# Cord coiling and twist-tying machine

**Who needs it and why**
- Makers of power cords and cables coil and tie cut cords by hand. It is slow, and every hank comes out different.
- They want a floor-standing machine: an operator loads a cut cord, and the machine winds it to an oblong hank, ties it and delivers it.
- Dealers install, adjust and repair it, with hand tools and parts from common catalogues.

**Output**
- 600 hanks an hour with one tie. A second tie must be possible.
- Hanks up to 0.5 kg, of cord 4 to 9 mm thick.
- Tied bundles 25 to 40 mm thick.
- At least three hank lengths between 120 and 230 mm, measured inside the loop.

**Must fit**
- Flat twist tie 4 mm wide, on reels 160 mm across, 56 mm wide, made to turn on a 20 mm spindle.
- 230 V single phase, 1.2 kW at most. Factory air at 6 bar.
- Rolls through an 800 mm doorway.
- No wider than 1.4 m with its own fittings and hoses.
- No heavier than 160 kg.

**Use**
- Indoors, in a dry factory, two shifts a day.
- Hands work close to it: after a press on the stop button, the winding motion must be at rest within half a second.

**Business**
- 150 machines a year.
- Factory cost no more than €6,000, so that the dealer's margin fits a €12,000 list price.

**Our shop and suppliers**
- We mill, turn, saw, wire and assemble. Regular suppliers cast, mould, weld, cut and bend sheet, grind, harden, plate, paint and print parts, and distributors stock the usual automation components.

## Design

**What 600 an hour asks for**

600 hanks an hour is 6 s each. I list the moves and give each a time: take the wound hank (1.35 s), carry it to a tying station (0.8 s), cut the tie, press the hank in and let go (1.45 s), bring a twister over it (0.7 s), twist and lift (1.65 s), carry it off and drop it (0.9 s). One after another that is 6.85 s, even if the next cord is wound meanwhile. A single head that does everything misses the target.

So I put two heads on one carriage, exactly as far apart as the winding disc and the tying station: 300 mm. While the right head takes a hank off the disc, the left one twists the tie on the hank before. The carriage moves 300 mm left; the right head presses its hank into the station while the left one lets the finished hank fall through an opening in the table. A cycle is then 1.65 + 0.8 + 1.45 + 0.7 = 4.6 s, or 780 an hour. A third station in line would separate the jobs further, but 300 mm more makes the machine about 1.56 m wide, and 1.4 m is the limit.

The carriage needs several stopping places, so it gets a stepper and a belt. A 20-tooth pulley of 5 mm pitch moves it 100 mm a turn, and 3 Nm at a radius of 15.9 mm gives 188 N. I count on 125 N. With about 12 kg of moving mass that is 10 m/s², so 300 mm at 700 mm/s takes 0.5 s. The lifts only go up or down. Air does that for much less than a screw and motor, and the cost target settles it: bought guided cylinders of 25 mm bore. Drawing in, past a 12 mm rod, one pulls 378 mm² × 0.5 MPa = 189 N. The left head with its hank weighs about 4 kg, or 39 N. Pilot checks hold both heads up when the air fails.

**A hank that pulls its posts together**

A clamp beside the disc brakes the cord while it winds. Its cylinder pulls 132 N, which two levers turn into about 20 N at the tips. With friction of 0.25 on two sides, the cord runs at 10 N. A regulator screwed into the cylinder's port eases that for thin cord, which takes more turns. Each turn pulls a post with two strands, so six turns pull with 120 N. The load acts 32 mm above the root of an 8 mm pin: 3.8 Nm on 50 mm³ is 76 MPa, easy for a hardened dowel, which lasts at several hundred. The pulls on the two posts cancel in the disc, so the spindle sees little more than belt and cord tail. The belt pulls with 20 Nm ÷ 57 mm = 350 N; two 6205 bearings in one bore, rated 14 kN each, are ample.

A hank this tight won't lift off fixed posts. One post therefore rides on a small ball rail, held out by a 20 mm cylinder: 157 N less 15 N of spring is 142 N. Vented, it gives way by 15 mm. A post held by a spring alone would need more than 120 N from the gripper each time. The price is air to a turning disc: a rotary union and a hollow spindle. Two weights balance the slide and cylinder. The cylinder under the disc passes 26 mm above the table, because ISO 13854 asks for 25 mm where a finger may be caught.

A 750 W servo with a 3:1 belt gives 7 Nm, and 20 Nm at peak. The cord needs only about 1 Nm; the rest is for starting and stopping.

**One height for every hank**

Bundles vary, and I don't want to reset three stations for each. So the top of every hank lies 841 mm above the floor, and only what supports it from below changes. On the disc, the fingers wedge the hank up against a pad. At the tying station a rest is set by hand over 28 mm, for bundles of 20 to 48 mm. The bases of the posts stand 58 mm above the disc, so that the fingers can close under the hank. Each finger pushes with about 18 N, and hooks under a hank that weighs 5 N.

The tie is fed flat across two open jaws and cut at 206 mm. Round the thickest bundle that leaves 206 − π × 48 = 55 mm, or 27 mm at each end to twist. The hank is pressed down on it, the jaws fold the ends upright, and two padded paddles pinch and turn them. The jaws open after the first turn, so the twist runs down to the hank. The paddles then lift the hank by its tie, 40 mm behind its middle, and a steady behind them holds the short end down. On the shortest hank it bears about 24 mm behind the tie, so it adds 5 N × 40 / 24 = 8 N to the weight, 13 N in all. The pads press with 1.8 Nm at 62 mm, or 29 N each, so they need a friction of 0.23, which rubber gives at rest. With the jerk of the lift it is to be tested, and the lift throttled if the tie slips. The left lift's 90 mm carries the thickest hank 18 mm over the tie feed.

For the second tie the right head turns the hank by half a turn. The gripper's axis lies 40 mm in front of the tie, so the ties come 80 mm apart. A sliding station could vary that, but would add an axis.

The fingers, the jaws and the cord clamp share one principle: a short air cylinder pulls a grooved spool that swings two bell cranks.

**Three machines a week**

At 150 a year a mould or casting pattern has little to earn. A welded steel frame would need a fixture and machined seats, and weigh more. I take slotted aluminium profile: 25 sawn lengths, most of them tapped at the ends and joined by screws whose heads slide into the neighbour's slots. Dealers can move things along those slots.

The table is one 6 mm stainless plate. Nearly all station holes are cut in it in one laser program, so the 300 mm pitch comes from the plate and not from the fitter. Most brackets are laser-cut or milled 6061. The grippers' levers and the tie jaws are plated C45, because they rub. Knife and anvil are hardened and ground O1. The tie rollers, 900 a year, are turned from acetal.

Mains, drives and valves sit on a plate behind fixed panels. A partition closes them off from the door, behind which the operator changes the reel and empties the bin. One energy chain lies on a tray on the rear beam for the carriage, and one hangs to each head, with its own tubes and leads.

Assembly starts with the cabinet: rails, floor, control plate, corner posts. The table is built aside with disc, knife, jaws, reel and uprights, and lowered on. Then come beams, rail, carriage, heads, chains, panels and door. Belts are tightened by sliding the servo, the idler bracket or the twister's motor.

**Check against the brief**

- 600 an hour: to be tested. The moves allow 780. At 600 the operator has about 3.2 s to load each cord, but 2 s when thin cord takes 33 turns.
- Second tie: met, at a fixed 80 mm and with a longer cycle.
- 0.5 kg: met at the fingers and lifts, by the forces above, but open at the paddles. Cord of 4 to 9 mm: the cleat tapers from 11 to 2.2 mm; its grip is to be tested.
- Bundles of 25 to 40 mm: the stations take 20 to 48 mm; with thin cord to be tested. A 25 mm bundle of 4 mm cord has about 13 turns, and at 10 N a strand their 260 N would push the sliding post in; its 142 N holds seven turns. So the cord clamp has a pressure regulator of its own, which the dealer sets with a spring balance on the cord. At 0.25 MPa the cord runs at 5 N, and 26 strands pull with 130 N. A 40 mm bundle has (40 / 25)² × 26 = 67 strands, which at 0.1 MPa and 2 N each pull with 134 N. The real pull must be measured, and whether the turns then still lie tight is to be tested.
- Three lengths: met with four, 128, 158, 188 and 218 mm inside.
- Tie and reel: met, with 5 mm grooves for the tie and a 20 mm mandrel with 56.4 mm of room for the reel. The cut at 157 N is to be tested.
- 230 V, 1.2 kW: not shown. Servo and supplies can give 750 + 360 + 120 = 1,230 W before losses, and starting the disc at 20 Nm takes 1,640 W. The drive's starting torque must be limited, and the draw worked out and measured.
- Air at 6 bar: met, regulated to 0.5 MPa. Below 0.43 MPa the sliding post would give way under 120 N, and below 0.47 MPa under the 134 N of a thick bundle of thin cord. That is only 6 % within its 142 N; if the measured pull is higher, it needs a larger cylinder.
- Doorway: 633 mm over the door handle; whether it still passes with the light curtain in front must be checked. Width: met, about 1.26 m over the hoses fixed to it, not counting the loose air lead to the factory's supply.
- 160 kg: about 140 kg by estimate, without covers and light curtain; to be weighed with them.
- Stop in 0.5 s: I estimate 0.025 kg·m² × 82 rad/s ÷ 20 Nm = 0.1 s; to be tested.
- €6,000: not costed; the parts list must be priced before release. Air for the two-position moves, bought units and untooled parts serve it.
- Two shifts a day: not shown. At 9,600 hanks a day, the life of cylinders, belts and chains must be worked out, and the blade's tested.
- Repair by dealers: motors, cylinders, belts and bearings are catalogue parts; blade, jaws and levers are ours, so we must stock spares.

Weak spots remain. Hands work close to the machine, and there the need is missed: the model has no guard or light curtain round disc, knife and jaws, and its start and stop buttons stand beside the disc. Before anyone works at it, covers must close off knife, jaws and the heads' way, and a light curtain, with the start and stop buttons moved outside it, must keep everything at the disc still while a hand is inside, which may cost depth and loading time. Two things have to be worked out first. The covers need a door with a switch, because the tie of each new reel is threaded there. And the curtain needs its distance: a hand comes at 2 m/s, so in the 0.1 s that the disc takes to stop it gets 200 mm further. The disc's rim lies 95 mm behind the table's front edge, so the curtain must stand at least 105 mm before that edge, and more for the delays of curtain, relay and drive, for fingers that pass between its beams before it sees them, for a head that stops later than the disc, and for the cord guide, which reaches further forward. Pressing a hank in can twist the single front beam with 245 N × 140 mm = 34 Nm, and I want to measure how far the gripper then moves. The paddles and the post release have no switches, so they run on time alone. The carriage has no encoder and relies on its home switch, so the control must check its steps there in every cycle.

design.py (build123d, millimetres) builds the pieces and their assembly, and ends with product, the parts list, where each made piece names the folder of its shop programs. Its other words: bodies: what moves as one, the first standing still; joins: how the copies of a body hold; joints: a tree, each at 0 in the pose drawn; stops: copies that meet at the end of a range; loops: pins that close a linkage; couples: gears, screws, belts and cables; springs: their two ends; cables: drawn only; order: each copy with the way it comes from, and how far; show: about six seconds of the product at work; yearly: how many are made in a year; spec: the ratings, loads, sizes and flows of such a product; drives: what moves each axis; tools: tool points with their payload. Part 1 of 6:

FILE: design.py
"""Cord coiling and twist-tying machine: winding disc, tying station and a gantry with two heads on a cabinet of slotted profile."""
import math
from collections import defaultdict
from contextlib import contextmanager

from build123d import *


RIGHT, BACK, UP = Vector(1, 0, 0), Vector(0, 1, 0), Vector(0, 0, 1)
LEFT, FRONT, DOWN = -RIGHT, -BACK, -UP
CUT = Mode.SUBTRACT


def pm(half, middle=0):
    """The two values that lie half to either side of middle."""
    return (middle - half, middle + half)


def spots(x, y, z):
    """A rectangular pattern: every combination of the coordinates given."""
    xs, ys, zs = (v if isinstance(v, (tuple, list)) else (v,) for v in (x, y, z))
    return [Vector(a, b, c) for a in xs for b in ys for c in zs]


# ---- Standard sizes
G18, G14 = 9.7, 13.2  # ISO 228 G1/8 and G1/4
PITCH = {3: 0.5, 4: 0.7, 5: 0.8, 6: 1, 8: 1.25, G18: 0.907, 10: 1.5, 12: 1.75, G14: 1.337}
CLEARANCE = {3: 3.4, 4: 4.5, 5: 5.5, 6: 6.6, 8: 9, 10: 11}
COUNTERBORE = {3: 6.5, 4: 8, 5: 9.5, 6: 11, 8: 14}
CAP_HEAD = {3: 5.5, 4: 7, 5: 8.5, 6: 10, 8: 13}
BUTTON_HEAD = {3: 5.7, 4: 7.6, 5: 9.5, 6: 10.5, 8: 14, 10: 17.5}
NUT = {4: (7, 3.2), 5: (8, 4.7), 8: (13, 6.8), 12: (18, 10.8), 16: (22, 5)}  # across flats, height
HEX_HEAD = {5: 3.5, 8: 5.3}
WIDE_WASHER = (10.5, 28, 4)  # DIN 6340
CELL, HALF = 40, 20  # slotted profile, series 40, slot 8
SLOT_W, SLOT_LIP, SLOT_ROOM, SLOT_DEPTH = 8.2, 4.3, 20, 12.2
CORE_D, CORE_THREAD, KEY_HOLE_D = 6.8, 14, 6
MOUTH = (18, 8)  # where the tube enters an elbow: out from its thread, and above the port
THROTTLE_H = 15

# ---- Cabinet
WIDTH, DEPTH = 1100, 600
TABLE_Z, TABLE_T, BASE_Z = 670, 6, 120
FRAME_Z = TABLE_Z - TABLE_T
POST_X, POST_Y = WIDTH / 2 - HALF, (HALF, DEPTH - HALF)
POST_L, LONG_L, SHORT_L = FRAME_Z - BASE_Z, WIDTH - 2 * CELL, DEPTH - 2 * CELL
BAY_Z = (BASE_Z + CELL, FRAME_Z - 2 * CELL)
BAY_H, BAY_MID = BAY_Z[1] - BAY_Z[0], sum(BAY_Z) / 2
MID_X = -23
CROSS_X = (-268, 100)
CASTOR_X, CASTOR_Y, CASTOR_TRAIL, CASTOR_D = 365, 50, 24, 80
CASTOR_HOLES = spots(pm(HALF), pm(CASTOR_Y - HALF), -4)
FOOT_PLATE, FOOT_PLATE_T, FOOT_INSET, FOOT_Z = 100, 10, 53, 34
FOOT_CORNER = spots(HALF, HALF, -FOOT_PLATE_T)
FOOT_RAILS = [Vector(80, HALF, -FOOT_PLATE_T), Vector(HALF, 80, -FOOT_PLATE_T)]
PANEL_T, PANEL_GAP, PANEL_INSET, PANEL_BLOCK = 1.5, 1, (14, 9), 20
FRONT_BAY = LONG_L / 2 - MID_X - HALF
FAN_AT, FAN_PITCH = (-120, 60), 71.5
FAN_HOLES = spots(pm(FAN_PITCH / 2, FAN_AT[0]), pm(FAN_PITCH / 2, FAN_AT[1]), PANEL_T)
GLANDS = [Vector(-130, -150, PANEL_T), Vector(40, -150, PANEL_T)]  # carriage motor, mains
SWITCH_AT = Vector(-30, 150, PANEL_T)
FLOOR_HOLES = spots(pm(CASTOR_X - HALF), pm(230), PANEL_T)
EXHAUST_AT = Vector(10, 150, 0)
OPENING = [(-494, 60, 12), (-240, 60, 12), (-240, 255, 12), (-294, 255, 12), (-294, 480, 12), (-494, 480, 12)]
TABLE_CORNERS = spots(pm(POST_X), POST_Y, 0)
TABLE_LONG = spots((-280, 0, 325), POST_Y, 0)
TABLE_SHORT = spots(pm(POST_X), 235, 0) + spots(CROSS_X[0], 420, 0)
GROMMETS = [Vector(435, 60, 0), Vector(-105, 218, 0), Vector(-226, 380, 0), Vector(392, 300, 0)]
GROMMET_D = 28
BUTTONS = spots(492, (86, 227), 0)
CHUTE_PATH, CHUTE_W, CHUTE_T, CHUTE_Y = [(-0.6, 14), (-0.6, -60), (-50, -200)], 420, 1.2, 270
CHUTE_HOLES = spots(-CHUTE_T, pm(150), 0)
BIN = (260, 400, 240)
PARTITION_PATH = [(MID_X - 26, BAY_Z[0] + 1.5 * PANEL_T), (MID_X, BAY_Z[0] + 1.5 * PANEL_T),
                  (MID_X, FRAME_Z - CELL - PANEL_T / 2), (CROSS_X[1] + 12, FRAME_Z - CELL - PANEL_T / 2)]
PARTITION_FOOT = spots(MID_X - 15, pm(190), BAY_Z[0] + 2 * PANEL_T)
PARTITION_TOP = spots(CROSS_X[1], pm(190), FRAME_Z - CELL - PANEL_T)
BUSH_Z = 598
PARTITION_BUSHES = [Vector(MID_X - PANEL_T / 2, p.Y - DEPTH / 2, BUSH_Z) for p in GROMMETS[1:3]]
EARTH_STUDS = {"Front panel": (200, -170), "Right panel": (130, -170), "Rear panel": (-440, 80)}
STUD_FOOT, STUD_L = 0.8, 8

# ---- Door
DOOR_GAP, DOOR_BAR, DOOR_T, DOOR_WALL, DOOR_GROOVE, DOOR_SHEET = 2, 30, 20, 2, 8, 3
DOOR_X = (-LONG_L / 2 + DOOR_GAP, MID_X - HALF - DOOR_GAP)
DOOR_W, DOOR_H = DOOR_X[1] - DOOR_X[0], BAY_H - 2 * DOOR_GAP
DOOR_KEY_SCREW, DOOR_LINE, DOOR_SLEEVE_D = (11, 45), 14, 8
HINGE_X, HINGE_T, HINGE_Z, HINGE_PITCH = -LONG_L / 2 + 1, 5, (256, 500), 24
HANDLE_PITCH = 90

# ---- Stations on the table
STATION_PITCH = 300
DISC_X, HANK_Y = 242, 240
JAWS_X, TIE_Y, TIE_Z = DISC_X - STATION_PITCH, 280, 850
HANK_TOP, BUNDLES = 841, (20, 48)  # pad, jaws and steady meet every hank at this height; the thinnest and the thickest hank

# ---- Winding unit, heights from the table top
DISC_D, DISC_T, DISC_Z = 290, 6, 56
DISC_SLOTS, DISC_SLOT_W, DISC_SLOT_R = 8, 8.5, (46, 128)
SPINDLE_D, SPINDLE_BORE, COLLAR_D, SPIGOT_D = 25, 11, 32, 15
BEARING_6205 = (25, 52, 15, 33.6)  # bore, outside, width, inner ring
HOUSING_D, HOUSING_FLANGE, HOUSING_Z, HOUSING_FLOOR, CAP_T = 66, 100, (-64, 10), -60, 4
SPACER_L = HOUSING_Z[1] - HOUSING_FLOOR - 2 * BEARING_6205[2]
HOUSING_SQUARE = 59
HUB_Z, HUB_D, HUB_FLANGE, HUB_SQUARE = 32, 46, 68, 40
AIR_PORT_Z, BIG_PULLEY_Z, BIG_PULLEY_W, SPINDLE_END = 24, -90, 22, -105
KEY = (8, 7, 18, 4)  # DIN 6885 width, height, length, depth in the shaft
KEY_Z, KEYWAY_R = (BIG_PULLEY_Z + 12, HUB_Z + 13), SPINDLE_D / 2 + 3.3
PIN_R, PIN_D, PIN_L, PIN_SEAT, PIN_BASE_D, PIN_BASE_H = 75, 8, 100, 15, 14, 58
POST_FLANGE, POST_RADII = (20, 5), [PIN_R + 15 * k for k in range(-1, 3)]
POST_W, POST_ENDS, POST_WASHER = 20, (-8, 22), (8.4, 23, 4)  # the fixed post, from its pin toward the spindle
MINI_RAIL, MINI_BLOCK, MINI_X, MINI_RAIL_Y, MINI_BLOCK_Y = (12, 100, 8), (27, 45.4, 13), 27.5, 85, 100  # MGN12H
MINI_RAIL_HOLES = spots(MINI_X, [MINI_RAIL_Y + 25 * (k - 1.5) for k in range(4)], -MINI_RAIL[2])
MINI_BLOCK_HOLES = spots(pm(10, MINI_X), pm(10, MINI_BLOCK_Y), -MINI_BLOCK[2])
SLIDER_T, SLIDER_LUG = 10, (123, 133)
RELEASE, RELEASE_STROKE, RELEASE_AT = (26, 36, 56), 15, Vector(-27, 106, -MINI_BLOCK[2] - SLIDER_T / 2)
FINGER_ROOM = 26  # between the table and what hangs under the disc; ISO 13854 asks for 25
RELEASE_HOLES, RELEASE_PORT = spots(0, -RELEASE[1] / 2, (-8, -51)), Vector(-RELEASE[0] / 2, 0, -49)
WEIGHT, WEIGHTS = (40, 19), spots((-40, 33), -84, 0)  # they balance slide and cylinder
CLEAT, CLEAT_FOOT, CLEAT_EDGE = (26, 8, 72), 10, 3
CLEAT_MOUTH, CLEAT_THROAT, CLEAT_DEPTH = 11, 2.2, 46
CLEAT_Z, CLEAT_PITCH = 47, 11
SERVO_Y, SERVO_PLATE, SERVO_PLATE_Z = 150, (124, 116, 8), -102  # belt 550-5M
SERVO = dict(size=80, long=125, flange=8, pilot=70, square=63.6, screw=5, shaft=19, reach=35, key=(6, 6, 28, 3.5))
PILLARS, PILLAR_D = (50, 43), 16
PILLAR_L = -TABLE_T - SERVO_PLATE_Z - SERVO_PLATE[2]
STAY_HOLES = spots(pm(8), -50, -2)
UNION_Z, UNION_LUG, STAY_FLOAT, STAY_EYE_D = -134, 24, 5, 8
STAY_Y = UNION_LUG + STAY_FLOAT + 1 - SERVO_Y
STAY_PATH = [(-43, -1), (STAY_Y, -1), (STAY_Y, UNION_Z - SERVO_PLATE_Z - 9)]
DISC_TARGET = Vector(0, 46, -BIG_PULLEY_W / 2)  # a screw head under the big pulley gives the disc's home
DISC_SENSOR = Vector(0, DISC_TARGET.Y + 8 - SERVO_Y, 0)

# ---- Cord guide
GUIDE_POSTS, GUIDE_POST_D, GUIDE_POST_L = spots((236, 318), 60, 0), 10, 165
GUIDED = (93, 42, 38)  # three-rod cylinder of 25 mm bore: width, thickness, length without stroke
GUIDED_RODS, GUIDED_PLATE, GUIDED_PATTERN, GUIDED_REAR, GUIDED_PORT = 32, (6, 16), (39, 13), (41, 15), -28
GUIDED_HOLES = spots(pm(17), -GUIDED[1] / 2, (-17, -61))
STAND_X, STAND_Y, STAND_STROKE = 373, 87, 30
STAND_HOLES = spots(pm(GUIDED_REAR[1], STAND_X), pm(GUIDED_REAR[0], STAND_Y), 0)
SLIDE = dict(bore=16, wide=62, thick=24, long=88, stroke=50, rods=14, plate=10)
SLIDE_AT = Vector(5, -29, 44)  # from the middle of the lift's plate; the clamp's tips stay 140 from the spindle
SLIDE_HOLES = spots(pm(26), SLIDE["thick"] / 2, (-27, -47))
SLIDE_PORTS = spots(SLIDE["wide"] / 2, 0, (-16, -76))
SLIDE_BRACKET, SLIDE_CHEEK = (14, 46, 76, 12), (-83, -49)  # thickness, reach of its foot, height, height of the foot
ADAPTER, ADAPTER_HOLES = (24, 10, 86), (-23, -6)
CLAMP_X, CLAMP_RISE = -5, 32

# ---- Lever grippers: hank gripper, tie jaws and tail clamp
HEAD_T, HEAD_L, HEAD_BASE, HEAD_SCREWS, PIVOT_Z, PIVOT_D = 30, 42, 12, 16, 30, 6
LEVER_T, LEVER_HUB, LEVER_BALL, BALL_X = 12, 16, 8, 8
SPOOL_D, SPOOL_NECK, SPOOL_RIM, SPOOL_GROOVE = 22, 7, 3, 8.2


def swing(pivot, stroke, **_):
    """The angle through which a cylinder's stroke turns each lever."""
    return 2 * math.degrees(math.asin(stroke / 2 / (pivot - BALL_X)))


HANK_GRIP = dict(wide=76, pivot=26, bore=25, stroke=15, spread=25)  # the fingers shut to 24 degrees past parallel, on 16 mm
TIE_GRIP = dict(wide=76, pivot=22, bore=25, stroke=5, spread=0)
TAIL_GRIP = dict(wide=62, pivot=23, bore=20, stroke=8, spare=2)  # the tips meet, parallel, before the piston ends its way
TAIL_GRIP["spread"] = swing(**TAIL_GRIP)
CHEEK_T = (HEAD_T - LEVER_T) / 2 - 0.1
FLAT_CYLINDER, JAW_CYLINDER = (64, 30, 66), (40, 30, 76)
JAWS_Z = TABLE_Z + JAW_CYLINDER[2]
FLAT_HOLES = spots(pm(15), -FLAT_CYLINDER[1] / 2, -14)
FLAT_PORTS, FLAT_REED_Z = spots(-FLAT_CYLINDER[0] / 2, 0, (-26, -56)), -35
JAW_PORTS = spots(-11, -JAW_CYLINDER[1] / 2, (-18, -46))
JAW_REEDS = pm(5)  # grooves in its left side
FINGER_BAR, FINGER_T, FINGER_W, FINGER_SCREWS = (8, 36), 3, 34, (22, 31)
FINGER_START, FINGER_KNEE, FINGER_HOOK, FINGER_BEND = 17, 90, 29, 65
FINGER_X = (FINGER_BAR[0] + FINGER_T) / 2
FINGER_PATH = [(FINGER_X, FINGER_START), (FINGER_X, FINGER_KNEE),
               (FINGER_X - FINGER_HOOK * math.sin(math.radians(FINGER_BEND)), FINGER_KNEE + FINGER_HOOK * math.cos(math.radians(FINGER_BEND)))]
FINGER_GAPS, FINGER_FORK = ((-18, -8), (-0.5, 9)), 72  # the prongs of the two fingers pass between each other
HANK_PAD, HANK_PAD_T, HANK_PAD_HOLES = (22, 44), 3, spots(pm(16), HEAD_T / 2, 36)  # widths between the fingers and on the head's back
TAIL_BAR, TAIL_TIP, TAIL_TIP_SUNK = (10, 36), (14, 26), 4.5
TAIL_WAIST = (11.5, 11)  # diameter and length; the two waists make an eye for the cord
TAIL_CRANK = TAIL_TIP[0] / 2 - TAIL_GRIP["pivot"]
TAIL_PATH = [(0, 0), (0, 12), (TAIL_CRANK, 26), (TAIL_CRANK, TAIL_BAR[1])]
JAW_H, JAW_GROOVE, TIE_GROOVE = 76, 3, 5
JAW_NIP, JAW_CREST, JAW_BACK = (3.5, 70), (10.5, 17), (26.5, 68)  # ramps lead from nip and back up to the crest
JAW_FLARE = [(5, 7), (12, TIE_GROOVE / 2), (15.5, TIE_GROOVE / 2), (22.5, 7)]  # one wall of the groove
JAW_HOLLOW_D = BUNDLES[1] + 2
JAW_HOLLOW = Vector(-TIE_GRIP["pivot"], 0, HANK_TOP + 0.5 - JAW_HOLLOW_D / 2 - JAWS_Z - PIVOT_Z).rotate(Axis.Y, swing(**TIE_GRIP))
REST_AT, REST_W, REST_T = (5, 490), 40, 4
REST_PATH = [(34, REST_T / 2), (0, REST_T / 2), (0, 124), (40, 124)]
REST_HOLES = spots(pm(10), 23, REST_T)
HANK_REST_W, HANK_REST_T, HANK_REST_HOLES = 78, 3, spots(pm(31), -HEAD_T / 2, 36)
HANK_SEAT, HANK_REST_RISE = HANK_TOP - BUNDLES[1] - JAWS_Z, BUNDLES[1] - BUNDLES[0]
HANK_REST_Z, HANK_REST_BEVEL, HANK_REST_STRAP = (2, HANK_SEAT + 31), 8, 24
HANK_REST_PATH = [(-84, HANK_SEAT), (-84, -6), (-(HEAD_T + HANK_REST_T) / 2, -6), (-(HEAD_T + HANK_REST_T) / 2, HANK_REST_Z[1])]  # strap

# ---- Tie feed, from the table top under the feed wheel
FEED_X, FEED_FACE, FEED_T = -226, 6, 10
TIE_H = TIE_Z - TABLE_Z
FEED_OUTLINE = [(-66, 0), (36, 0), (36, 195, 2), (-38, 195, 2), (-38, 152, 8), (-69, 127, 8), (-69, 100, 8), (-66, 90, 8)]
FEED_FEET = (-6, 24)
FEED_FOOT, FEED_FOOT_AT, FEED_FOOT_HOLE = (16, 26, 15), Vector(-32, 0, 7), 20  # a block behind the plate's left end
FEED_WHEEL_D, FEED_HUB_D, TYRE_W = 36, 28, 8
FEED_H = TIE_H - FEED_WHEEL_D / 2
ROLLERS, ROLLER_D, ROLLER_W = [(-36, 34), (-56, 57), (-57, 89), (-62, 114), (-45, 135)], 23, 11.6
METER_AT, METER_D, MAGNET_R = (-7, 65), 54, 15
MAGNET_SEAT = Vector(0, -MAGNET_R, ROLLER_W)
METER_AXLE = (8, 12, 12, 2)  # journal and head: diameter, length
BOARD, BOARD_HOLE, BOARD_HOLE_D = (24, 38, 1.6), 7, 3.2
BOARD_PLUG = Vector(0, BOARD_HOLE - BOARD[1], 4)
PINCH_D, PINCH_ARM, PINCH_TAIL, PINCH_T, PINCH_W = 13, 14, 21, 9, 25
PINCH_H = TIE_H + PINCH_D / 2
BEARING_624 = (4, PINCH_D, 5, 6.9)
SPRING_AT, SPRING_D, SPRING_WIRE, SPRING_L, SPRING_FREE, SPRING_SEAT = (15, -19.5), 7, 1, 18, 23.5, 1.5
SPRING_Z = PINCH_H - PINCH_T / 2 + SPRING_SEAT - SPRING_L
CHANNEL_X, CHANNEL_Z, CHANNEL_STEP, CHANNEL_D = (20, 37), (148, 191), 178, 6
STRAIGHTENER = Vector(27, -FEED_FACE, TIE_H - 1.5)  # the tip of the screw that bends the curl out of the tie
CHANNEL_HOLES = spots(pm(4, sum(CHANNEL_X) / 2), -PINCH_W, 155)
NEMA23 = dict(size=57, long=56, flange=5, pilot=38.1, square=47.14, screw=4, shaft=8, reach=25)
NEMA34 = dict(size=86, long=54, flange=10, pilot=73, square=69.6, screw=5, shaft=14, reach=37, key=(5, 5, 25, 3))
NEMA34_CAP = 16

# ---- Knife, from the table top under the blade
KNIFE_X, KNIFE_FACE, KNIFE_POST_T, KNIFE_STROKE = -156, 13, 12, 10
KNIFE_OUTLINE = [(-32, 0), (12, 0), (12, 14), (-14, 14, 6), (-14, 50, 6), (14, 50), (14, 181), (-32, 181)]
KNIFE_FEET = (-23, 4)
KNIFE_CYLINDER, KNIFE_CYLINDER_H, KNIFE_ROD = (30, 26, 60), 112, 12
KNIFE_HOLES = spots(pm(9), -KNIFE_CYLINDER[1] / 2, -8)
KNIFE_PORTS = spots(2, -KNIFE_CYLINDER[1] / 2, (-22, -55))
BLADE, BLADE_BEVEL = (10, 20, 48), 60  # its edge ends 1 mm past the anvil
TIE_L = 2 * (JAWS_X - KNIFE_X) + BLADE[0]  # the cut tie lies evenly across the jaws
GUIDE_X, GUIDE_Z, GUIDE_T = (-32, 14), (136, 181), 26
GUIDE_HOLES = spots(-19, -GUIDE_T, (145, 160))
ANVIL_T, ANVIL_BEVEL, ANVIL_EDGE = 5, 60, -BLADE[0] / 2 - 0.05
ANVIL_HOLES = spots(-19, (-21, -4.5), GUIDE_Z[1])

# ---- Tie reel and dancer, from the reel's axis on the face of its plate
REEL_X, REEL_Z, REEL_FACE, REEL_D, REEL_W, MANDREL_D = -110, 520, 40, 160, 56, 20
REEL_PLATE_X, REEL_PLATE_LOW, REEL_PLATE_T, REEL_FEET = (-60, 22), -148, 10, (-22, 10)
BRAKE_D, BRAKE_SLEEVE_BORE, BRAKE_SLEEVE_D, BRAKE_L = 12, 11.5, 16, REEL_W + 2  # the sleeve is stretched over its pin
DANCER_T, DANCER_GAP, DANCER_W, DANCER_LIFT = 10, 1.8, 16, 15
DANCER_PIVOT = Vector(-30, 0, -(REEL_D + BRAKE_SLEEVE_D) / 2)
DANCER_ROLLER, DANCER_SPRING, DANCER_SPRING_L = -56, -20, 50
DANCER_STUD_L = REEL_FACE - FEED_FACE - DANCER_T - DANCER_GAP
DANCER_STOP = DANCER_PIVOT + Vector(-18, 0, DANCER_W / 2 + 3).rotate(Axis.Y, DANCER_LIFT)

# ---- Gantry
UPRIGHT_L, BEAM_Y, REAR_INSET, ANCHOR_Z, ANCHOR_D = 535, (380, 540), 10, 20, 12
UPRIGHTS = spots(pm(POST_X), BEAM_Y[0], 0) + spots(pm(POST_X - REAR_INSET), BEAM_Y[1], 0)
BEAM_Z = TABLE_Z + UPRIGHT_L + HALF
BEAM_FACE, BEAM_TOP, BELT_Y, BEAM_SPAN = BEAM_Y[0] - HALF, BEAM_Z + HALF, sum(BEAM_Y) / 2, BEAM_Y[1] - BEAM_Y[0]
BEAM_TIE_X = 490
SPLICE = (40, 170, 10)
SPLICE_UPPER, SPLICE_LOWER = spots(0, (45, 75), SPLICE[2]), spots(0, (-TABLE_T - HALF, -TABLE_T - HALF - CELL), SPLICE[2])
RAIL_X, RAIL_L, RAIL_W, RAIL_H, RAIL_PITCH, BLOCK_H = -70, 820, 20, 17.5, 60, 30  # HGR20
RAIL_HOLES = spots([RAIL_PITCH * (k - 6.5) for k in range(14)], 0, RAIL_H)
BLOCK_X, BLOCK_PATTERN = (-303, 16), (18, 16)
MOTOR_X, IDLER_X, BELT_Z = 185, -365, BEAM_Z - 2  # belt 1200-5M
MOTOR_PLATE, IDLER_BRACKET = (100, 196, 6), (44, 110, 16)
MOTOR_PLATE_HOLES = spots(pm(36), pm(BEAM_SPAN / 2), MOTOR_PLATE[2])
IDLER_HOLES, IDLER_NOSE = spots(pm(13), -BEAM_SPAN / 2, IDLER_BRACKET[2]), 12
BELT_T, PULLEY_W = 3, {"Servo pulley": 17, "Carriage pulley": 17, "Twister pulley": 11, "Stepper pulley": 11}
TRAVEL = (-125, 275)
BUMPER_POST, BUMPER, BUMPER_Y = (54, 24, 26), (16, 15), 16
BUMPER_POST_HOLES = spots((24, 44), 0, BUMPER_POST[2])
SENSOR_BAR, SENSOR_BAR_T, SENSOR_BAR_X, HOME_AT = (280, 30, 30), 4, 72, Vector(96, 0, -10)
SENSOR_BAR_HOLES = spots(pm(70), HALF, -SENSOR_BAR_T)
SENSOR, SENSOR_GRIP, SENSOR_LEAD, LEAD_BUSH_D = (28, 12, 7), 4, 30, 8
SWITCH_SCREW = spots(0, 0, SENSOR_GRIP)
LIMIT_X = (-310, 70)  # they face outward, and the flag trips them at -108 and 268
SCREEN_PLATE, SCREEN_PLATE_T = (218, 175), 3
SCREEN_AT, SCREEN, SCREEN_GLASS, SCREEN_BODY = (-110, -87), (156, 100, 6), (104, 60), (136, 82, 30)
SCREEN_TOP, SCREEN_SIDE = spots((-172, -96, 0), 0, SCREEN_PLATE_T), spots(0, (-74, -148), SCREEN_PLATE_T)
SCREEN_SCREWS, SCREEN_BOX_HOLES = spots(pm(73), pm(45), 0), spots(pm(40), 0, -SCREEN_BODY[2])
COVER_T = 1.2
SCREEN_BOX_PATH = [(-82, -4), (-82, -SCREEN_BODY[2] - COVER_T / 2), (82, -SCREEN_BODY[2] - COVER_T / 2), (82, -4)]
DUCT, DUCT_Y, DUCT_PITCH = (60, 398, 40), 394, 12.5
DUCT_X, DUCT_WAY = LONG_L / 2 - DUCT[2] / 2, (32, 54, 9)  # the hole under the duct
DUCT_HOLES = spots(DUCT_Y - BEAM_Y[0], (60, 340), 2)
AIR_UNIT_Z, AIR_BOWLS, AIR_AXIS, DUMP_VALVE_Z = 1205, (30, 74), 40, 920
AIR_UNIT_HOLES, DUMP_VALVE_HOLES = spots(0, (-45, -15), 3), spots(0, pm(18), 3)
MOTOR_PLUG = Vector(240, 370, BEAM_TOP + 10)
AIR_PLUG, MAINS_PLUG = Vector(810, 560, 10), Vector(620, 640, 18)  # on the floor

# ---- Carriage, from the rail's middle line on the rear face of the plate
CARRIAGE_X, CARRIAGE_H, CARRIAGE_T = (-345, 55), 80, 10
CARRIAGE_Y = BEAM_FACE - BLOCK_H
GRIPPER_X = -20
TWISTER_X = GRIPPER_X - STATION_PITCH
LEFT_LIFT_X, LEFT_LIFT_Z, LEFT_STROKE = -279, -41, 90  # it lifts the thickest hank 18 over the tie feed
RIGHT_LIFT_Z, RIGHT_STROKE = -113, 100
LIFT_PLATE = (95, 8, 162)
LIFT_PLATE_HOLES = spots(pm(38), -LIFT_PLATE[1], (-30, 32))
ARM_X, ARM_W, ARM_T, ARM_SCREWS = -185, 50, 10, 15
PULLEY_20_D = 30.8
ARM_L = BELT_Y - PULLEY_20_D / 2 - BELT_T - CARRIAGE_Y
BELT_BLOCK, BELT_CLAMP = (34, 51), (6, 38)  # depth, height
BELT_TOOTH, BELT_TEETH = (3, 2), [5 * k for k in range(-2, 3)]  # HTD 5M
BELT_CLAMP_HOLES = spots(pm(18), 0, pm(13))
BELT_BLOCK_HOLES = spots(pm(ARM_SCREWS), ARM_L - 22, 0)
ARM_HOLES = spots(pm(ARM_SCREWS, ARM_X), -CARRIAGE_T, (CARRIAGE_H - ARM_T) / 2)
FLAG_Y, FLAG_HOLES = (38, 75), spots(pm(ARM_SCREWS), 67, -ARM_T)  # steel for the sensors on the beam
FLAG_TONGUE = (20, 60)  # its width, and where it starts
HOME_TARGET = Vector(-44, 0, HOME_AT.Z - HALF)
CARRIAGE_SPARES = spots((CARRIAGE_X[0] + 12, CARRIAGE_X[1] - 12), -CARRIAGE_T, pm(24))  # spare threads at both ends of the plate
BLOCK_HOLES = [p for x in BLOCK_X for p in spots(pm(BLOCK_PATTERN[0], x), -CARRIAGE_T, pm(BLOCK_PATTERN[1]))]
MAST_X, MAST_W, MAST_T, MAST_TOP, MAST_DEPTH = -146, 156, 3, 136, 216
MAST_PATH = [(-MAST_T / 2, -42), (-MAST_T / 2, MAST_TOP - MAST_T / 2), (MAST_DEPTH, MAST_TOP - MAST_T / 2)]
MAST_HOLES = spots(pm(70), -MAST_T, pm(27))
CHAIN_H, CHAIN_WALL, CHAIN_PITCH, CHAIN_GAP, CHAIN_TAB, CHAIN_SCREWS = 24, 2.5, 30, 8, 14, 10
BEAM_CHAIN = dict(wide=56, radius=57, fixed=280, moving=96, inward=True)
BEAM_CHAIN_X, BEAM_CHAIN_Y = -306, 505
LEFT_CHAIN = dict(wide=36, radius=38, fixed=312, moving=64)
RIGHT_CHAIN = dict(wide=36, radius=38, fixed=332, moving=53)
HEAD_CHAIN_X, HEAD_CHAIN_TOP = (-183, -100), 1334
HEAD_CHAIN_Y = CARRIAGE_Y - CARRIAGE_T - MAST_T - CHAIN_H / 2 - LEFT_CHAIN["radius"]
CHAIN_FRONT = HEAD_CHAIN_Y - LEFT_CHAIN["radius"] - CHAIN_H / 2
TRAY_X, TRAY_T = (-370, -10), 2
TRAY_PATH = [(18, TRAY_T / 2), (-66.5, TRAY_T / 2), (-66.5, 16)]
TRAY_HOLES = spots((-330, -60), 0, TRAY_T)

# ---- Left head, from the twister's axis on the underside of the top plate
BOX_X, BOX_Y, BOX_H, ROOF_T = (-23, 113), (-73, 35), 142, 8
ROOF_Z, DECK_T, DECK_FRONT = 1089, 8, -34
DECK_Z = BEAM_Z + LEFT_LIFT_Z - LEFT_STROKE - GUIDED_PLATE[1] - DECK_T - ROOF_Z  # the head hangs on a deck under the lift's end plate
LEFT_LIFT_Y = CARRIAGE_Y - CARRIAGE_T - GUIDED[1] / 2
LIFT_AT = Vector(LEFT_LIFT_X - TWISTER_X, LEFT_LIFT_Y - TIE_Y, DECK_Z)
DECK_HOLES = spots(pm(GUIDED_PATTERN[0], LIFT_AT.X), pm(GUIDED_PATTERN[1], LIFT_AT.Y), DECK_Z)
ROOF_HOLE = Vector(98, -46, ROOF_T)  # for tube and cables
WINDOW_X, WINDOW_Z = (-10, 19), (-48, -3)
COVER_PATH = [(x, y) for x, ys in ((BOX_X[0] + COVER_T / 2, (BOX_Y[1], BOX_Y[0] + COVER_T / 2)),
                                   (BOX_X[1] - COVER_T / 2, (BOX_Y[0] + COVER_T / 2, BOX_Y[1]))) for y in ys]
WEB_X, WEB_T = 28, 8
WEB_TOP, WEB_STEP = spots(WEB_X + WEB_T / 2, (-64, -43), ROOF_T), spots(WEB_X + WEB_T / 2, (-27, -9), DECK_Z + DECK_T)
WEB_HOLE = Vector(WEB_X, -46, -35)
COVER_HOLES = spots(WEB_X + WEB_T / 2, BOX_Y[0], (-21, -132))
BEARING_6001 = (12, 28, 8, 17.1)
TWIST_BLOCK, TWIST_BLOCK_Z, TWIST_SEAT = (20, 44, 27), -88, 24  # reach past the axis, width, height
TWIST_BLOCK_TOP = spots(pm(11), pm(16), 0)
TWIST_BLOCK_SIDE = spots(WEB_X, pm(13), -19)
TWIST_CENTRES, TWIST_SLIDE, SHELF_W, SHELF_T = 75, (-9, 2), 62, 5  # belt 250-5M; the motor slides in to take it and out to tighten it
NUT_BAR = (57, 9, 4)
TWIST_FLANGE, TWIST_FLANGE_Z, TWIST_TOP, TWIST_PULLEY_Z = (32, 5), -125, -58, -80
TWIST_FLAT, TWIST_FLAT_W = Vector(0.5 - BEARING_6001[0] / 2, 0, TWIST_PULLEY_Z + 4), 7
TWIST_SCREWS, SWIVEL_Z, TWIST_SENSOR = 12, -40, Vector(WEB_X, -8, -134)
PINCER = dict(d=40, flats=36, nose=18, neck=29, long=44, bore=32, pivot=14, height=39, ball=4, stroke=3)
O_RING, O_RING_SEAT = (5, 1.5), 1.15  # squeezed by 23 %
PADDLE_T, PADDLE_STEM, PADDLE_W, PADDLE_H, PADDLE_SCREWS = 3, 19, 46, 24, (12, 19)
PADDLE_PATH, PAD = [(4.5, 7.5), (4.5, 29), (-11.3, 42), (-11.3, 69)], (1, 36, 14)
STEADY_T, STEADY_LEG, STEADY_FOOT, STEADY_HOLES = 3, 18, 32, spots(WEB_X + WEB_T / 2, BOX_Y[1], (-104, -134))  # behind the paddles
STEADY_Y, STEADY_Z = BOX_Y[1] + STEADY_T / 2, HANK_TOP + 0.5 + STEADY_T / 2 - ROOF_Z
STEADY_PATH = [(STEADY_Y, -96), (STEADY_Y, STEADY_Z), (18, STEADY_Z)]

# ---- Right head, from the gripper's axis on the underside of the tool plate
TOOL_T = 10
TOOL_Z = BEAM_Z + RIGHT_LIFT_Z - RIGHT_STROKE - GUIDED_PLATE[1] - TOOL_T
RIGHT_LIFT_Y = CARRIAGE_Y - CARRIAGE_T - LIFT_PLATE[1] - GUIDED[1] / 2
TOOL_HOLES = spots(pm(GUIDED_PATTERN[0]), pm(GUIDED_PATTERN[1], RIGHT_LIFT_Y - HANK_Y), 0)
ROTARY_X, ROTARY_Y, ROTARY_H, ROTARY_SHAFT = (-35, 17), (-28, 14), 62, 10
ROTARY_FEET = [Vector(-28, -21, 0), Vector(-28, 7, 0), Vector(10, -21, 0)]
ROTARY_TOP, ROTARY_PORTS = spots((-24, 8), -21, 0), spots((-28, 6), 3, ROTARY_H)
ROTARY_REEDS, TURN_PIN_D = spots(ROTARY_X[0], (-12, -2), ROTARY_H / 2), 4
CHAIN_ARM_T, CHAIN_ARM_W = 8, 10
TURN_HUB_Z, TURN_FLANGE, TURN_BOSS, TURN_SCREWS = -8, 6, (24, 17), 24
TURN_HOLES = spots(pm(TURN_SCREWS), pm(8), TURN_FLANGE)
GRIPPER_Z = TOOL_Z + TURN_HUB_Z - FLAT_CYLINDER[2]
HANK_PAD_Y, HANK_PAD_Z = (HEAD_T + HANK_PAD_T) / 2, GRIPPER_Z - HANK_TOP - HANK_PAD_T / 2
HANK_PAD_PATH = [(HANK_PAD_Y, PIVOT_Z), (HANK_PAD_Y, HANK_PAD_Z), (-FINGER_W / 2, HANK_PAD_Z)]

# ---- Control plate behind the fixed panel: middle, then width, height and depth of each unit
CONTROL_AT, CONTROL, CONTROL_T = (240, 392), (520, 456), 5
CONTROL_TOP = spots((-230, 230), FRAME_Z - CELL - HALF - CONTROL_AT[1], 0)
CONTROL_FOOT = spots(230, BASE_Z + HALF - CONTROL_AT[1], 0)
DIN_L, DIN_ROWS = 410, {145: 30, -20: -45}  # height and middle of each rail
DIN_HOLES = spots(pm(198), 0, 1)
ON_RAIL = {"Breaker": (-150, 145, 36, 82, 70), "Contactor": (-107, 145, 45, 78, 86), "Safety relay": (-59, 145, 45, 99, 100), "PLC": (136, 145, 175, 90, 86),
           "Logic supply": (-219, -20, 40, 125, 113), "Stepper supply": (-157, -20, 63, 125, 113), "Mains filter": (-95, -20, 45, 90, 66),
           "Terminal row": (-30, -20, 76, 50, 46),
           "Feed driver": (35, -20, 34, 118, 80), "Twister driver": (79, -20, 34, 118, 80), "Carriage driver": (130, -20, 48, 140, 96)}
SERVO_DRIVE = (212, -110, 55, 160, 150)
SERVO_DRIVE_HOLES = spots(0, pm(87), 3)
VALVES, SINGLE_VALVES, VALVE_PITCH, MANIFOLD_AT = 11, (2, 4), 19, (-60, -180)
VALVE_X = [VALVE_PITCH * (k - (VALVES - 1) / 2) for k in range(VALVES)]
SHOULDER, TERMINAL_PITCH = 14, 8
EARTH_AT, EARTH_BAR_AT, EARTH_BAR = Vector(205, 20, 0), Vector(208, 62, 0), (96, 12, 6)
EARTH_BAR_HOLES, EARTH_CLAMPS = spots(pm(42), 0, EARTH_BAR[2]), spots([9 * (k - 3.5) for k in range(8)], 0, EARTH_BAR[2] + 3)
TABLE_EARTH, FRAME_EARTH = Vector(440, 200, FRAME_Z), Vector(340, CELL, FRAME_Z - CELL - HALF)
MANIFOLD_HOLES = spots(pm(114), pm(20), 25)


# ======== Features, for use inside BuildPart

new_threads = []  # the threads of the piece that was built last


def frame(origin, z_dir=UP, x_dir=None):
    """The place whose z axis points along z_dir."""
    return Location(Plane(origin=Vector(origin), x_dir=x_dir, z_dir=z_dir))


def shifted(points, x=0, y=0, z=0):
    return [p + Vector(x, y, z) for p in points]


def outline(points, plane=Plane.XY):
    """A face through corners (u, v), or (u, v, radius) for a rounded one."""
    with BuildSketch() as sketch:
        turn = sum(a[0] * b[1] - b[0] * a[1] for a, b in zip(points, [*points[1:], points[0]]))
        Polygon(*[p[:2] for p in (points if turn > 0 else points[::-1])], align=None)
        for u, v, radius in (p for p in points if len(p) == 3):
            fillet(sketch.vertices().sort_by_distance((u, v, 0))[0], radius)
    return plane * sketch.sketch.face()


def oblong(u, v, radius=0):
    """The corners of a rectangle over the spans u and v."""
    return [(a, b, radius) if radius else (a, b) for a, b in ((u[0], v[0]), (u[1], v[0]), (u[1], v[1]), (u[0], v[1]))]


def prism(points, axis, span, mode=Mode.ADD):
    """An outline extruded over span along "x" (corners in y, z), "y" (in x, z) or "z" (in x, y)."""
    plane, way = {"x": (Plane.YZ, RIGHT), "y": (Plane.XZ, BACK), "z": (Plane.XY, UP)}[axis]
    extrude(Pos(way * span[0]) * outline(points, plane), span[1] - span[0], dir=way, mode=mode)


def band(path, thickness, radius=0):
    """The corners of a strip along path, bent with that inside radius."""
    points = [Vector(*p) for p in path]
    ways = [(b - a).normalized() for a, b in zip(points, points[1:])]
    sides = {1: [], -1: []}
    for point, before, after in zip(points, [ways[0], *ways], [*ways, ways[-1]]):
        mitre, turn = UP.cross(before + after) / (1 + before.dot(after)), before.cross(after).Z
        for side, corners in sides.items():
            corner = point + mitre * side * thickness / 2
            rounding = [radius + thickness * (turn * side < 0)] if radius and abs(turn) > 1e-6 else []
            corners.append((corner.X, corner.Y, *rounding))
    return sides[1] + sides[-1][::-1]


def turned(profile, mode=Mode.ADD):
    """A profile of (diameter, z) corners revolved about z."""
    revolve(outline([(d / 2, *rest) for d, *rest in profile], Plane.XZ), Axis.Z, mode=mode)


def sleeve(bore, outside, z, edge=0):
    """A ring, or with no bore a bar, with its outer edges chamfered."""
    rim = [(outside - 2 * edge, z[0]), (outside, z[0] + edge), (outside, z[1] - edge), (outside - 2 * edge, z[1])]
    turned([(bore, z[0]), *(rim if edge else rim[1:3]), (bore, z[1])])


def block(x, y, z, mode=Mode.ADD):
    with Locations((sum(x) / 2, sum(y) / 2, sum(z) / 2)):
        Box(abs(x[1] - x[0]), abs(y[1] - y[0]), abs(z[1] - z[0]), mode=mode)


def rods(d, points, way, length, mode=Mode.ADD):
    with Locations(*[frame(p, way) for p in points]):
        Cylinder(d / 2, length, align=(Align.CENTER, Align.CENTER, Align.MIN), mode=mode)


def rod(d, z, mode=Mode.ADD):
    rods(d, spots(0, 0, z[0]), UP, z[1] - z[0], mode)


def hexagon(flats, z, mode=Mode.ADD):
    prism([tuple(Vector(flats / math.sqrt(3), 0).rotate(Axis.Z, 60 * k))[:2] for k in range(6)], "z", z, mode)


def thread(size, points, way, length, male=False, pitch=None):
    new_threads.extend({"male": male, "d": size, "pitch": pitch or PITCH[size], "from": list(p), "to": list(p + way * length)} for p in points)


def holes(kind, d, points, way, depth, through=True, pitch=0, counterbore=None, countersink=0):
    """Drilled, reamed, bored or tapped holes. Under a blind thread the tap drill runs three pitches on."""
    rods(d, points, way, depth, CUT)
    if kind == "tap" and not through:
        rods(round(d - pitch + 0.01, 1), points, way, depth + 3 * pitch, CUT)
    if counterbore:
        rods(counterbore[0], points, way, counterbore[1], CUT)
    if countersink:
        with Locations(*[frame(p, way) for p in points]):
            Cone(countersink / 2, 0, countersink / 2, align=(Align.CENTER, Align.CENTER, Align.MIN), mode=CUT)


def clear(size, points, way, depth, sunk=0, cone=False):
    """Clearance holes for screws, counterbored by sunk or countersunk for ISO 10642."""
    holes("drill", CLEARANCE[size], points, way, depth, counterbore=sunk and (COUNTERBORE[size], sunk), countersink=cone * 2.24 * size)


def tapped(size, points, way, depth, through=False, pitch=None):
    holes("tap", size, points, way, depth, through, pitch or PITCH[size])
    thread(size, points, way, depth, pitch=pitch)


def ports(size, points, way, depth):
    """The tapped holes of a bought unit."""
    tapped(size, points, way, depth, through=True)


def stud(size, z, pitch=None):
    rod(size, z)
    thread(size, spots(0, 0, z[0]), UP, z[1] - z[0], True, pitch)


# ======== Standard parts

def make_screw(standard, size, length):
    with BuildPart() as screw:
        tip = min(0.12 * size, 0.6)
        shank = [(0, -length), (size - 2 * tip, -length), (size, tip - length)]
        if standard == "ISO4762":
            head, top = CAP_HEAD[size], size
            turned([*shank, (size, 0), (head, 0), (head, 0.9 * top), (0.9 * head, top), (0, top)])
        elif standard == "ISO7380":
            head, top = BUTTON_HEAD[size], 0.55 * size
            turned([*shank, (size, 0), (head, 0), (head, 0.15 * top), (0.9 * head, 0.4 * top), (0.45 * head, top), (0, top)])
        elif standard == "ISO10642":
            top = 0
            turned([*shank, (size, -0.62 * size), (2.24 * size, 0), (0, 0)])
        else:
            top = 0
            turned([*shank, (size, 0), (0, 0)])
        if standard == "ISO4017":
            hexagon(NUT[size][0], (0, HEX_HEAD[size]))
        else:
            hexagon({"ISO4762": 0.8, "ISO4026": 0.5}.get(standard, 0.62) * size, (top - 0.45 * size, top), CUT)
    return screw.part


def make_nut(size, pitch=None):
    with BuildPart() as nut:
        flats, height = NUT[size]
        hexagon(flats, (0, height))
        tapped(size, spots(0, 0, 0), UP, height, True, pitch)
    return nut.part


def make_spindle_lock_nut():
    with BuildPart() as nut:
        sleeve(0, 38, (0, 10.5), 1)
        with PolarLocations(19, 4):
            Box(5, 5, 30, mode=CUT)
        tapped(SPINDLE_D, spots(0, 0, 0), UP, 10.5, True, 1.5)
    return nut.part


def make_earth_stud():
    with BuildPart() as pin:
        rod(5.5, (0, STUD_FOOT))
        stud(4, (STUD_FOOT, STUD_L))
    return pin.part


def make_o_ring():
    with BuildPart() as ring:
        Torus(sum(O_RING) / 2, O_RING[1] / 2)
    return ring.part


def make_slot_nut(size):
    """A hammer nut: it drops through the slot and turns under the lips."""
    with BuildPart() as nut:
        rod(7.8, (1, SLOT_LIP))
        block(pm(3.9), pm(7.5), (SLOT_LIP, 8.3))
        ports(size, spots(0, 0, 1), UP, 7.3)
    return nut.part


def make_ring(bore, outside, length, edge=0):
    with BuildPart() as ring:
        sleeve(bore, outside, (0, length), edge)
    return ring.part


def make_inner_ring(bore, outside, width, middle):
    return make_ring(bore, middle, width)


def make_outer_ring(bore, outside, width, middle):
    return make_ring(middle + 0.6, outside, width, 0.3)


def make_shoulder_screw(d, length):
    """Its shoulder stands on z = 0."""
    with BuildPart() as screw:
        turned([(0, 0), (d, 0), (d, length), (d + 4, length), (d + 4, length + 3.5), (d + 3, length + 4), (0, length + 4)])
        stud(d - 1, (-{4: 7, 6: 9.5}[d], 0))
        hexagon(d / 2, (length + 1.5, length + 4), CUT)
    return screw.part


def make_key(wide, high, long, _):
    with BuildPart() as key:
        with BuildSketch(Plane.YZ):
            SlotOverall(long, wide, rotation=90)
        extrude(amount=high)
    return key.part


def make_gland():
    with BuildPart() as gland:
        turned([(10, -8), (16, -8), (16, 0), (15.2, 0), (15.2, 5.5), (21.2, 5.5), (21.2, 19), (15.2, 25), (10, 25)])
        hexagon(19, (0, 3.5))
        rod(10, (0, 3.5), CUT)
    return gland.part


def make_snap_bush(d, wall):
    with BuildPart() as bush:
        turned([(d - 4, 1), (d + 3, 1), (d + 3, 0), (d, 0), (d, -wall), (d + 1, -wall), (d - 1, -wall - 3), (d - 4, -wall - 3)])
    return bush.part


# ======== Slotted profile

def cores(cells):
    return pm(HALF) if cells == 2 else (0,)


def profile_section(cells=1):
    """Series 40 with 8 mm slots: 40 x 40, or with two cells 40 x 80."""
    lip, floor, room = HALF - SLOT_LIP, HALF - SLOT_DEPTH, SLOT_ROOM / 2
    side = [(HALF, SLOT_W / 2), (lip, SLOT_W / 2), (lip, room), (room + 1.7, room), (floor, floor - 1.7)]
    slot = outline(side + [(u, -v) for u, v in side[::-1]])
    quarter = [(18, 7.8), (10.8, 7.8), (6.1, 12.4)]
    upper = quarter + [(-u, v) for u, v in quarter[::-1]]
    hollow = outline(upper + [(u, -v) for u, v in upper[::-1]])
    with BuildSketch() as section:
        RectangleRounded(CELL, CELL * cells, 2)
        for y in cores(cells):
            for angle in (0, 180, *([90] if y >= 0 else []), *([270] if y <= 0 else [])):
                add(Pos(0, y) * Rot(0, 0, angle) * slot, mode=CUT)
            with Locations((0, y)):
                Circle(CORE_D / 2, mode=CUT)
        with GridLocations(30, CELL * cells - 10, 2, 2):
            Rectangle(6, 6, mode=CUT)
        if cells == 2:
            add(hollow, mode=CUT)
    return section.sketch


def profile(length, cells=1, tap=(), key_x=(), key_y=()):
    """A length of profile along z. tap: its tapped ends; key_x, key_y: where a hex key reaches through it to a screw head in its slot."""
    extrude(profile_section(cells), length)
    for end in tap:
        tapped(8, spots(0, cores(cells), end), DOWN if end else UP, CORE_THREAD)
    if key_x:
        holes("drill", KEY_HOLE_D, spots(SLOT_DEPTH - HALF, cores(cells)[-1], key_x), RIGHT, CELL - 2 * SLOT_DEPTH)
    if key_y:
        holes("drill", KEY_HOLE_D, spots(0, SLOT_DEPTH - HALF * cells, key_y), BACK, CELL * cells - 2 * SLOT_DEPTH)


def make_corner_post():
    with BuildPart() as post:
        rails = (HALF, POST_L - HALF - CELL, POST_L - HALF)
        profile(POST_L, tap=(0, POST_L), key_x=rails, key_y=rails)
    return post.part


def make_top_rail():
    with BuildPart() as rail:
        profile(LONG_L, 2, tap=(0, LONG_L), key_x=[LONG_L / 2 + x for x in CROSS_X], key_y=[LONG_L / 2 + MID_X])
    return rail.part


def make_bottom_rail():
    with BuildPart() as rail:
        profile(LONG_L, tap=(0, LONG_L), key_x=[z for x in pm(CASTOR_X, LONG_L / 2) for z in pm(HALF, x)], key_y=[LONG_L / 2 + MID_X])
    return rail.part


def make_wide_cross_rail():
    with BuildPart() as rail:
        profile(SHORT_L, 2, tap=(0, SHORT_L))
    return rail.part


def make_cross_rail():
    with BuildPart() as rail:
        profile(SHORT_L, tap=(0, SHORT_L))
    return rail.part


def make_middle_post():
    with BuildPart() as post:
        profile(BAY_H, tap=(0, BAY_H))
    return post.part


def make_upright():
    with BuildPart() as upright:
        profile(UPRIGHT_L, tap=(UPRIGHT_L,))
        holes("drill", ANCHOR_D, spots(0, -HALF, ANCHOR_Z), BACK, CELL)
    return upright.part


def beam(length):
    with BuildPart() as bar:
        profile(length, key_x=pm(BEAM_TIE_X, length / 2), key_y=(HALF, length - HALF))
    return bar.part


def make_front_beam():
    return beam(WIDTH)


def make_rear_beam():
    return beam(WIDTH - 2 * REAR_INSET)


def make_beam_tie():
    with BuildPart() as tie:
        profile(BEAM_SPAN - CELL, tap=(0, BEAM_SPAN - CELL))
    return tie.part


def make_anchor_nut():
    with BuildPart() as nut:
        sleeve(0, ANCHOR_D, pm(HALF - 1), 1)
        hexagon(5, (HALF - 4, HALF), CUT)
        ports(6, spots(-ANCHOR_D / 2, 0, 0), RIGHT, ANCHOR_D)
    return nut.part


def make_end_cap():
    with BuildPart() as cap:
        prism(oblong(pm(HALF), pm(HALF), 2), "z", (0, 3))
        rod(CORE_D + 0.08, (-8, 0))
    return cap.part


# ======== Cabinet

def make_table():
    with BuildPart() as table:
        through = (-TABLE_T, 0)
        prism(oblong(pm(WIDTH / 2), (0, DEPTH), 2), "z", through)
        prism(OPENING, "z", through, CUT)
        prism(oblong(pm(DUCT_WAY[0] / 2, DUCT_X), pm(DUCT_WAY[1] / 2, DUCT_Y), DUCT_WAY[2]), "z", through, CUT)
        rods(HOUSING_D + 0.4, spots(DISC_X, HANK_Y, 0), DOWN, TABLE_T, CUT)
        rods(GROMMET_D, GROMMETS, DOWN, TABLE_T, CUT)
        rods(22.4, BUTTONS, DOWN, TABLE_T, CUT)  # IEC 60947-5-1, 22 mm
        rods(10, spots(FEED_X + METER_AT[0] + METER_D / 2, TIE_Y, 0), DOWN, TABLE_T, CUT)  # the tie comes up here
        clear(8, TABLE_CORNERS, DOWN, TABLE_T)
        clear(6, TABLE_LONG + TABLE_SHORT + STAND_HOLES + GUIDE_POSTS, DOWN, TABLE_T)
        clear(5, spots(pm(HEAD_SCREWS - 2, JAWS_X), TIE_Y, 0), DOWN, TABLE_T)
        clear(5, shifted(spots(FEED_FEET, FEED_FACE + FEED_T / 2, 0), FEED_X, TIE_Y), DOWN, TABLE_T)
        clear(5, shifted(spots(KNIFE_FEET, KNIFE_FACE + KNIFE_POST_T / 2, 0), KNIFE_X, TIE_Y), DOWN, TABLE_T)
        clear(5, shifted(spots(REEL_FEET, REEL_FACE + REEL_PLATE_T / 2, 0), REEL_X, TIE_Y), DOWN, TABLE_T, cone=True)
        clear(6, spots(pm(PILLARS[0], DISC_X), pm(PILLARS[1], HANK_Y + SERVO_Y), 0), DOWN, TABLE_T, cone=True)
        clear(6, shifted(UPRIGHTS, z=-TABLE_T), UP, TABLE_T, cone=True)
        tapped(6, spots(pm(HOUSING_SQUARE / 2, DISC_X), pm(HOUSING_SQUARE / 2, HANK_Y), 0), DOWN, TABLE_T, True)
        tapped(5, shifted(REST_HOLES, *REST_AT, -REST_T) + shifted([TABLE_EARTH], z=-FRAME_Z), DOWN, TABLE_T, True)
        tapped(5, spots(FEED_X + FEED_FOOT_AT.X, TIE_Y + FEED_FACE + FEED_T + FEED_FOOT_HOLE, 0), DOWN, TABLE_T, True)
    return table.part


def make_foot_plate():
    with BuildPart() as plate:
        prism([(0, 0, 2), (FOOT_PLATE, 0, 2), (FOOT_PLATE, FOOT_PLATE, 40), (0, FOOT_PLATE, 2)], "z", (-FOOT_PLATE_T, 0))
        clear(8, FOOT_CORNER, UP, FOOT_PLATE_T)
        clear(6, FOOT_RAILS, UP, FOOT_PLATE_T)
        tapped(12, spots(FOOT_INSET, FOOT_INSET, -FOOT_PLATE_T), UP, FOOT_PLATE_T, True)
    return plate.part


def make_foot_pad():
    with BuildPart() as pad:
        turned([(0, 0), (80, 0, 2), (80, 10, 4), (30, 24, 4), (0, 24)])
    return pad.part


def make_foot_stem():
    with BuildPart() as stem:
        hexagon(17, (24, 36))
        stud(12, (36, 125))
    return stem.part

def make_castor_plate():
    with BuildPart() as plate:
        prism(oblong(pm(34), pm(42), 6), "z", (-4, 0))
        turned([(0, -4), (54, -4), (54, -12), (12, -12), (12, -22.1), (20, -22.1), (20, -25), (0, -25)])
        clear(6, CASTOR_HOLES, UP, 4)
    return plate.part


def make_castor_fork():
    with BuildPart() as fork:
        axle = CASTOR_D / 2 - BASE_Z
        sleeve(12.2, 60, (-22, -12), 2)
        for cheek in ((-20, -17), (17, 20)):
            prism([(-22, -18), (-22, -42, 8), (CASTOR_TRAIL - 6, axle - 12, 8), (CASTOR_TRAIL + 12, axle - 12, 8), (CASTOR_TRAIL + 10, -40, 20), (22, -18)], "y", cheek)
        rods(10, spots(CASTOR_TRAIL, -20, axle), BACK, 40)
        rods(16, spots(CASTOR_TRAIL, (-24, 20), axle), BACK, 4)
    return fork.part


def make_castor_wheel():
    with BuildPart() as wheel:
        side = [(10.2, 16.8), (22, 16.8), (24, 9), (52, 9), (54, 14), (62, 14)]
        turned(side + [(d, -z) for d, z in side[::-1]])
    return wheel.part


def make_castor_tread():
    with BuildPart() as tread:
        turned([(62, -14), (CASTOR_D, -14, 5), (CASTOR_D, 14, 5), (62, 14)])
    return tread.part


def panel_holes(bay):
    return spots(pm(bay / 2 - PANEL_INSET[0]), pm(BAY_H / 2 - PANEL_INSET[1]), PANEL_T)


def panel(bay):
    prism(oblong(pm(bay / 2 - PANEL_GAP), pm(BAY_H / 2 - PANEL_GAP), 2), "z", (0, PANEL_T))
    clear(5, panel_holes(bay), DOWN, PANEL_T)


def make_front_panel():
    with BuildPart() as sheet:
        panel(FRONT_BAY)
    return sheet.part


def make_left_panel():
    with BuildPart() as sheet:
        panel(SHORT_L)
    return sheet.part


def make_right_panel():
    with BuildPart() as sheet:
        panel(SHORT_L)
        with BuildSketch():
            with Locations(FAN_AT), GridLocations(0, 9, 1, 7):
                SlotOverall(60, 5)
        extrude(amount=PANEL_T, mode=CUT)
        clear(4, FAN_HOLES, DOWN, PANEL_T)
        rods(16.3, GLANDS, DOWN, PANEL_T, CUT)
        rods(22.4, [SWITCH_AT], DOWN, PANEL_T, CUT)
    return sheet.part


def make_rear_panel():
    with BuildPart() as sheet:
        panel(LONG_L)
        with BuildSketch():  # air outlet
            with Locations((130, 100)), GridLocations(70, 12, 2, 8):
                SlotOverall(60, 5)
        extrude(amount=PANEL_T, mode=CUT)
    return sheet.part


def make_floor_panel():
    with BuildPart() as sheet:
        prism(oblong(pm(LONG_L / 2 - 2), pm(SHORT_L / 2 - 8), 2), "z", (0, PANEL_T))
        rods(16.3, [EXHAUST_AT], UP, PANEL_T, CUT)
        clear(5, FLOOR_HOLES + shifted(PARTITION_FOOT, z=-BAY_Z[0] - PANEL_T), DOWN, PANEL_T)
    return sheet.part


def make_partition():
    """It shuts mains and spindle belt off from the bay behind the door; the fan's air leaves by its slots."""
    with BuildPart() as sheet:
        prism(band(PARTITION_PATH, PANEL_T, PANEL_T), "y", pm(SHORT_L / 2 - 8))
        rods(GROMMET_D, PARTITION_BUSHES, RIGHT, PANEL_T, CUT)
        with BuildSketch(Plane.YZ.offset(MID_X)), Locations((150, 500)), GridLocations(70, 12, 2, 8):
            SlotOverall(60, 5)
        extrude(amount=PANEL_T, both=True, mode=CUT)
        clear(5, PARTITION_FOOT, DOWN, PANEL_T)
        clear(5, PARTITION_TOP, UP, PANEL_T)
    return sheet.part


def make_panel_block():
    with BuildPart() as clip:
        block(pm(PANEL_BLOCK / 2), pm(PANEL_BLOCK / 2), (0, 2 * PANEL_INSET[1]))
        for side in pm(1):
            prism([(side * u, v) for u, v in ((2.9, 0), (4.05, 0), (4.05, -SLOT_LIP), (4.5, -SLOT_LIP), (3.6, -7), (2.9, -7))], "y", pm(8))
        ports(5, spots(PANEL_BLOCK / 2, 0, PANEL_INSET[1]), LEFT, 14)
    return clip.part


def make_chute():
    with BuildPart() as chute:
        prism(band(CHUTE_PATH, CHUTE_T, 2), "y", pm(CHUTE_W / 2))
        clear(5, CHUTE_HOLES, RIGHT, CHUTE_T)
    return chute.part


def make_bin():
    with BuildPart() as tub:
        wide, long, high = BIN
        prism(oblong(pm(wide / 2 - 8), pm(long / 2 - 8), 14), "z", (0, high))
        prism(oblong(pm(wide / 2), pm(long / 2), 20), "z", (high - 6, high))
        prism(oblong(pm(wide / 2 - 10.5), pm(long / 2 - 10.5), 12), "z", (3, high), CUT)
        prism(oblong(pm(45), (high - 50, high - 22), 10), "y", pm(long / 2), CUT)
    return tub.part


def door_section():
    """A closed profile with a chamber for the corner keys and a groove for the sheet."""
    groove, wall = DOOR_BAR - DOOR_GROOVE, DOOR_WALL
    rooms = [oblong((wall, groove - wall), (wall, DOOR_T - wall)), oblong((groove, DOOR_BAR), (wall, wall + DOOR_SHEET + 0.4)),
             oblong((groove, DOOR_BAR - wall), (2 * wall + DOOR_SHEET + 0.4, DOOR_T - wall))]
    return outline(oblong((0, DOOR_BAR), (0, DOOR_T))) - [outline(room) for room in rooms]


def door_bar(length, screws=()):
    extrude(door_section(), length / 2, both=True)
    prism([(0, -length / 2), (DOOR_BAR, DOOR_BAR - length / 2), (DOOR_BAR, length / 2 - DOOR_BAR), (0, length / 2)], "y", (0, DOOR_T), Mode.INTERSECT)
    clear(4, spots(DOOR_KEY_SCREW[0], DOOR_T, pm(length / 2 - DOOR_KEY_SCREW[1])), FRONT, DOOR_WALL)
    if screws:
        clear(5, spots(DOOR_LINE, 0, screws), BACK, DOOR_WALL)
        holes("drill", DOOR_SLEEVE_D + 0.1, spots(DOOR_LINE, DOOR_T, screws), FRONT, DOOR_WALL)


def make_door_rail():
    with BuildPart() as bar:
        door_bar(DOOR_W)
    return bar.part


def make_hinge_stile():
    with BuildPart() as bar:
        door_bar(DOOR_H, [z for hinge in HINGE_Z for z in pm(HINGE_PITCH / 2, hinge - BAY_MID)])
    return bar.part


def make_handle_stile():
    with BuildPart() as bar:
        door_bar(DOOR_H, pm(HANDLE_PITCH / 2))
    return bar.part
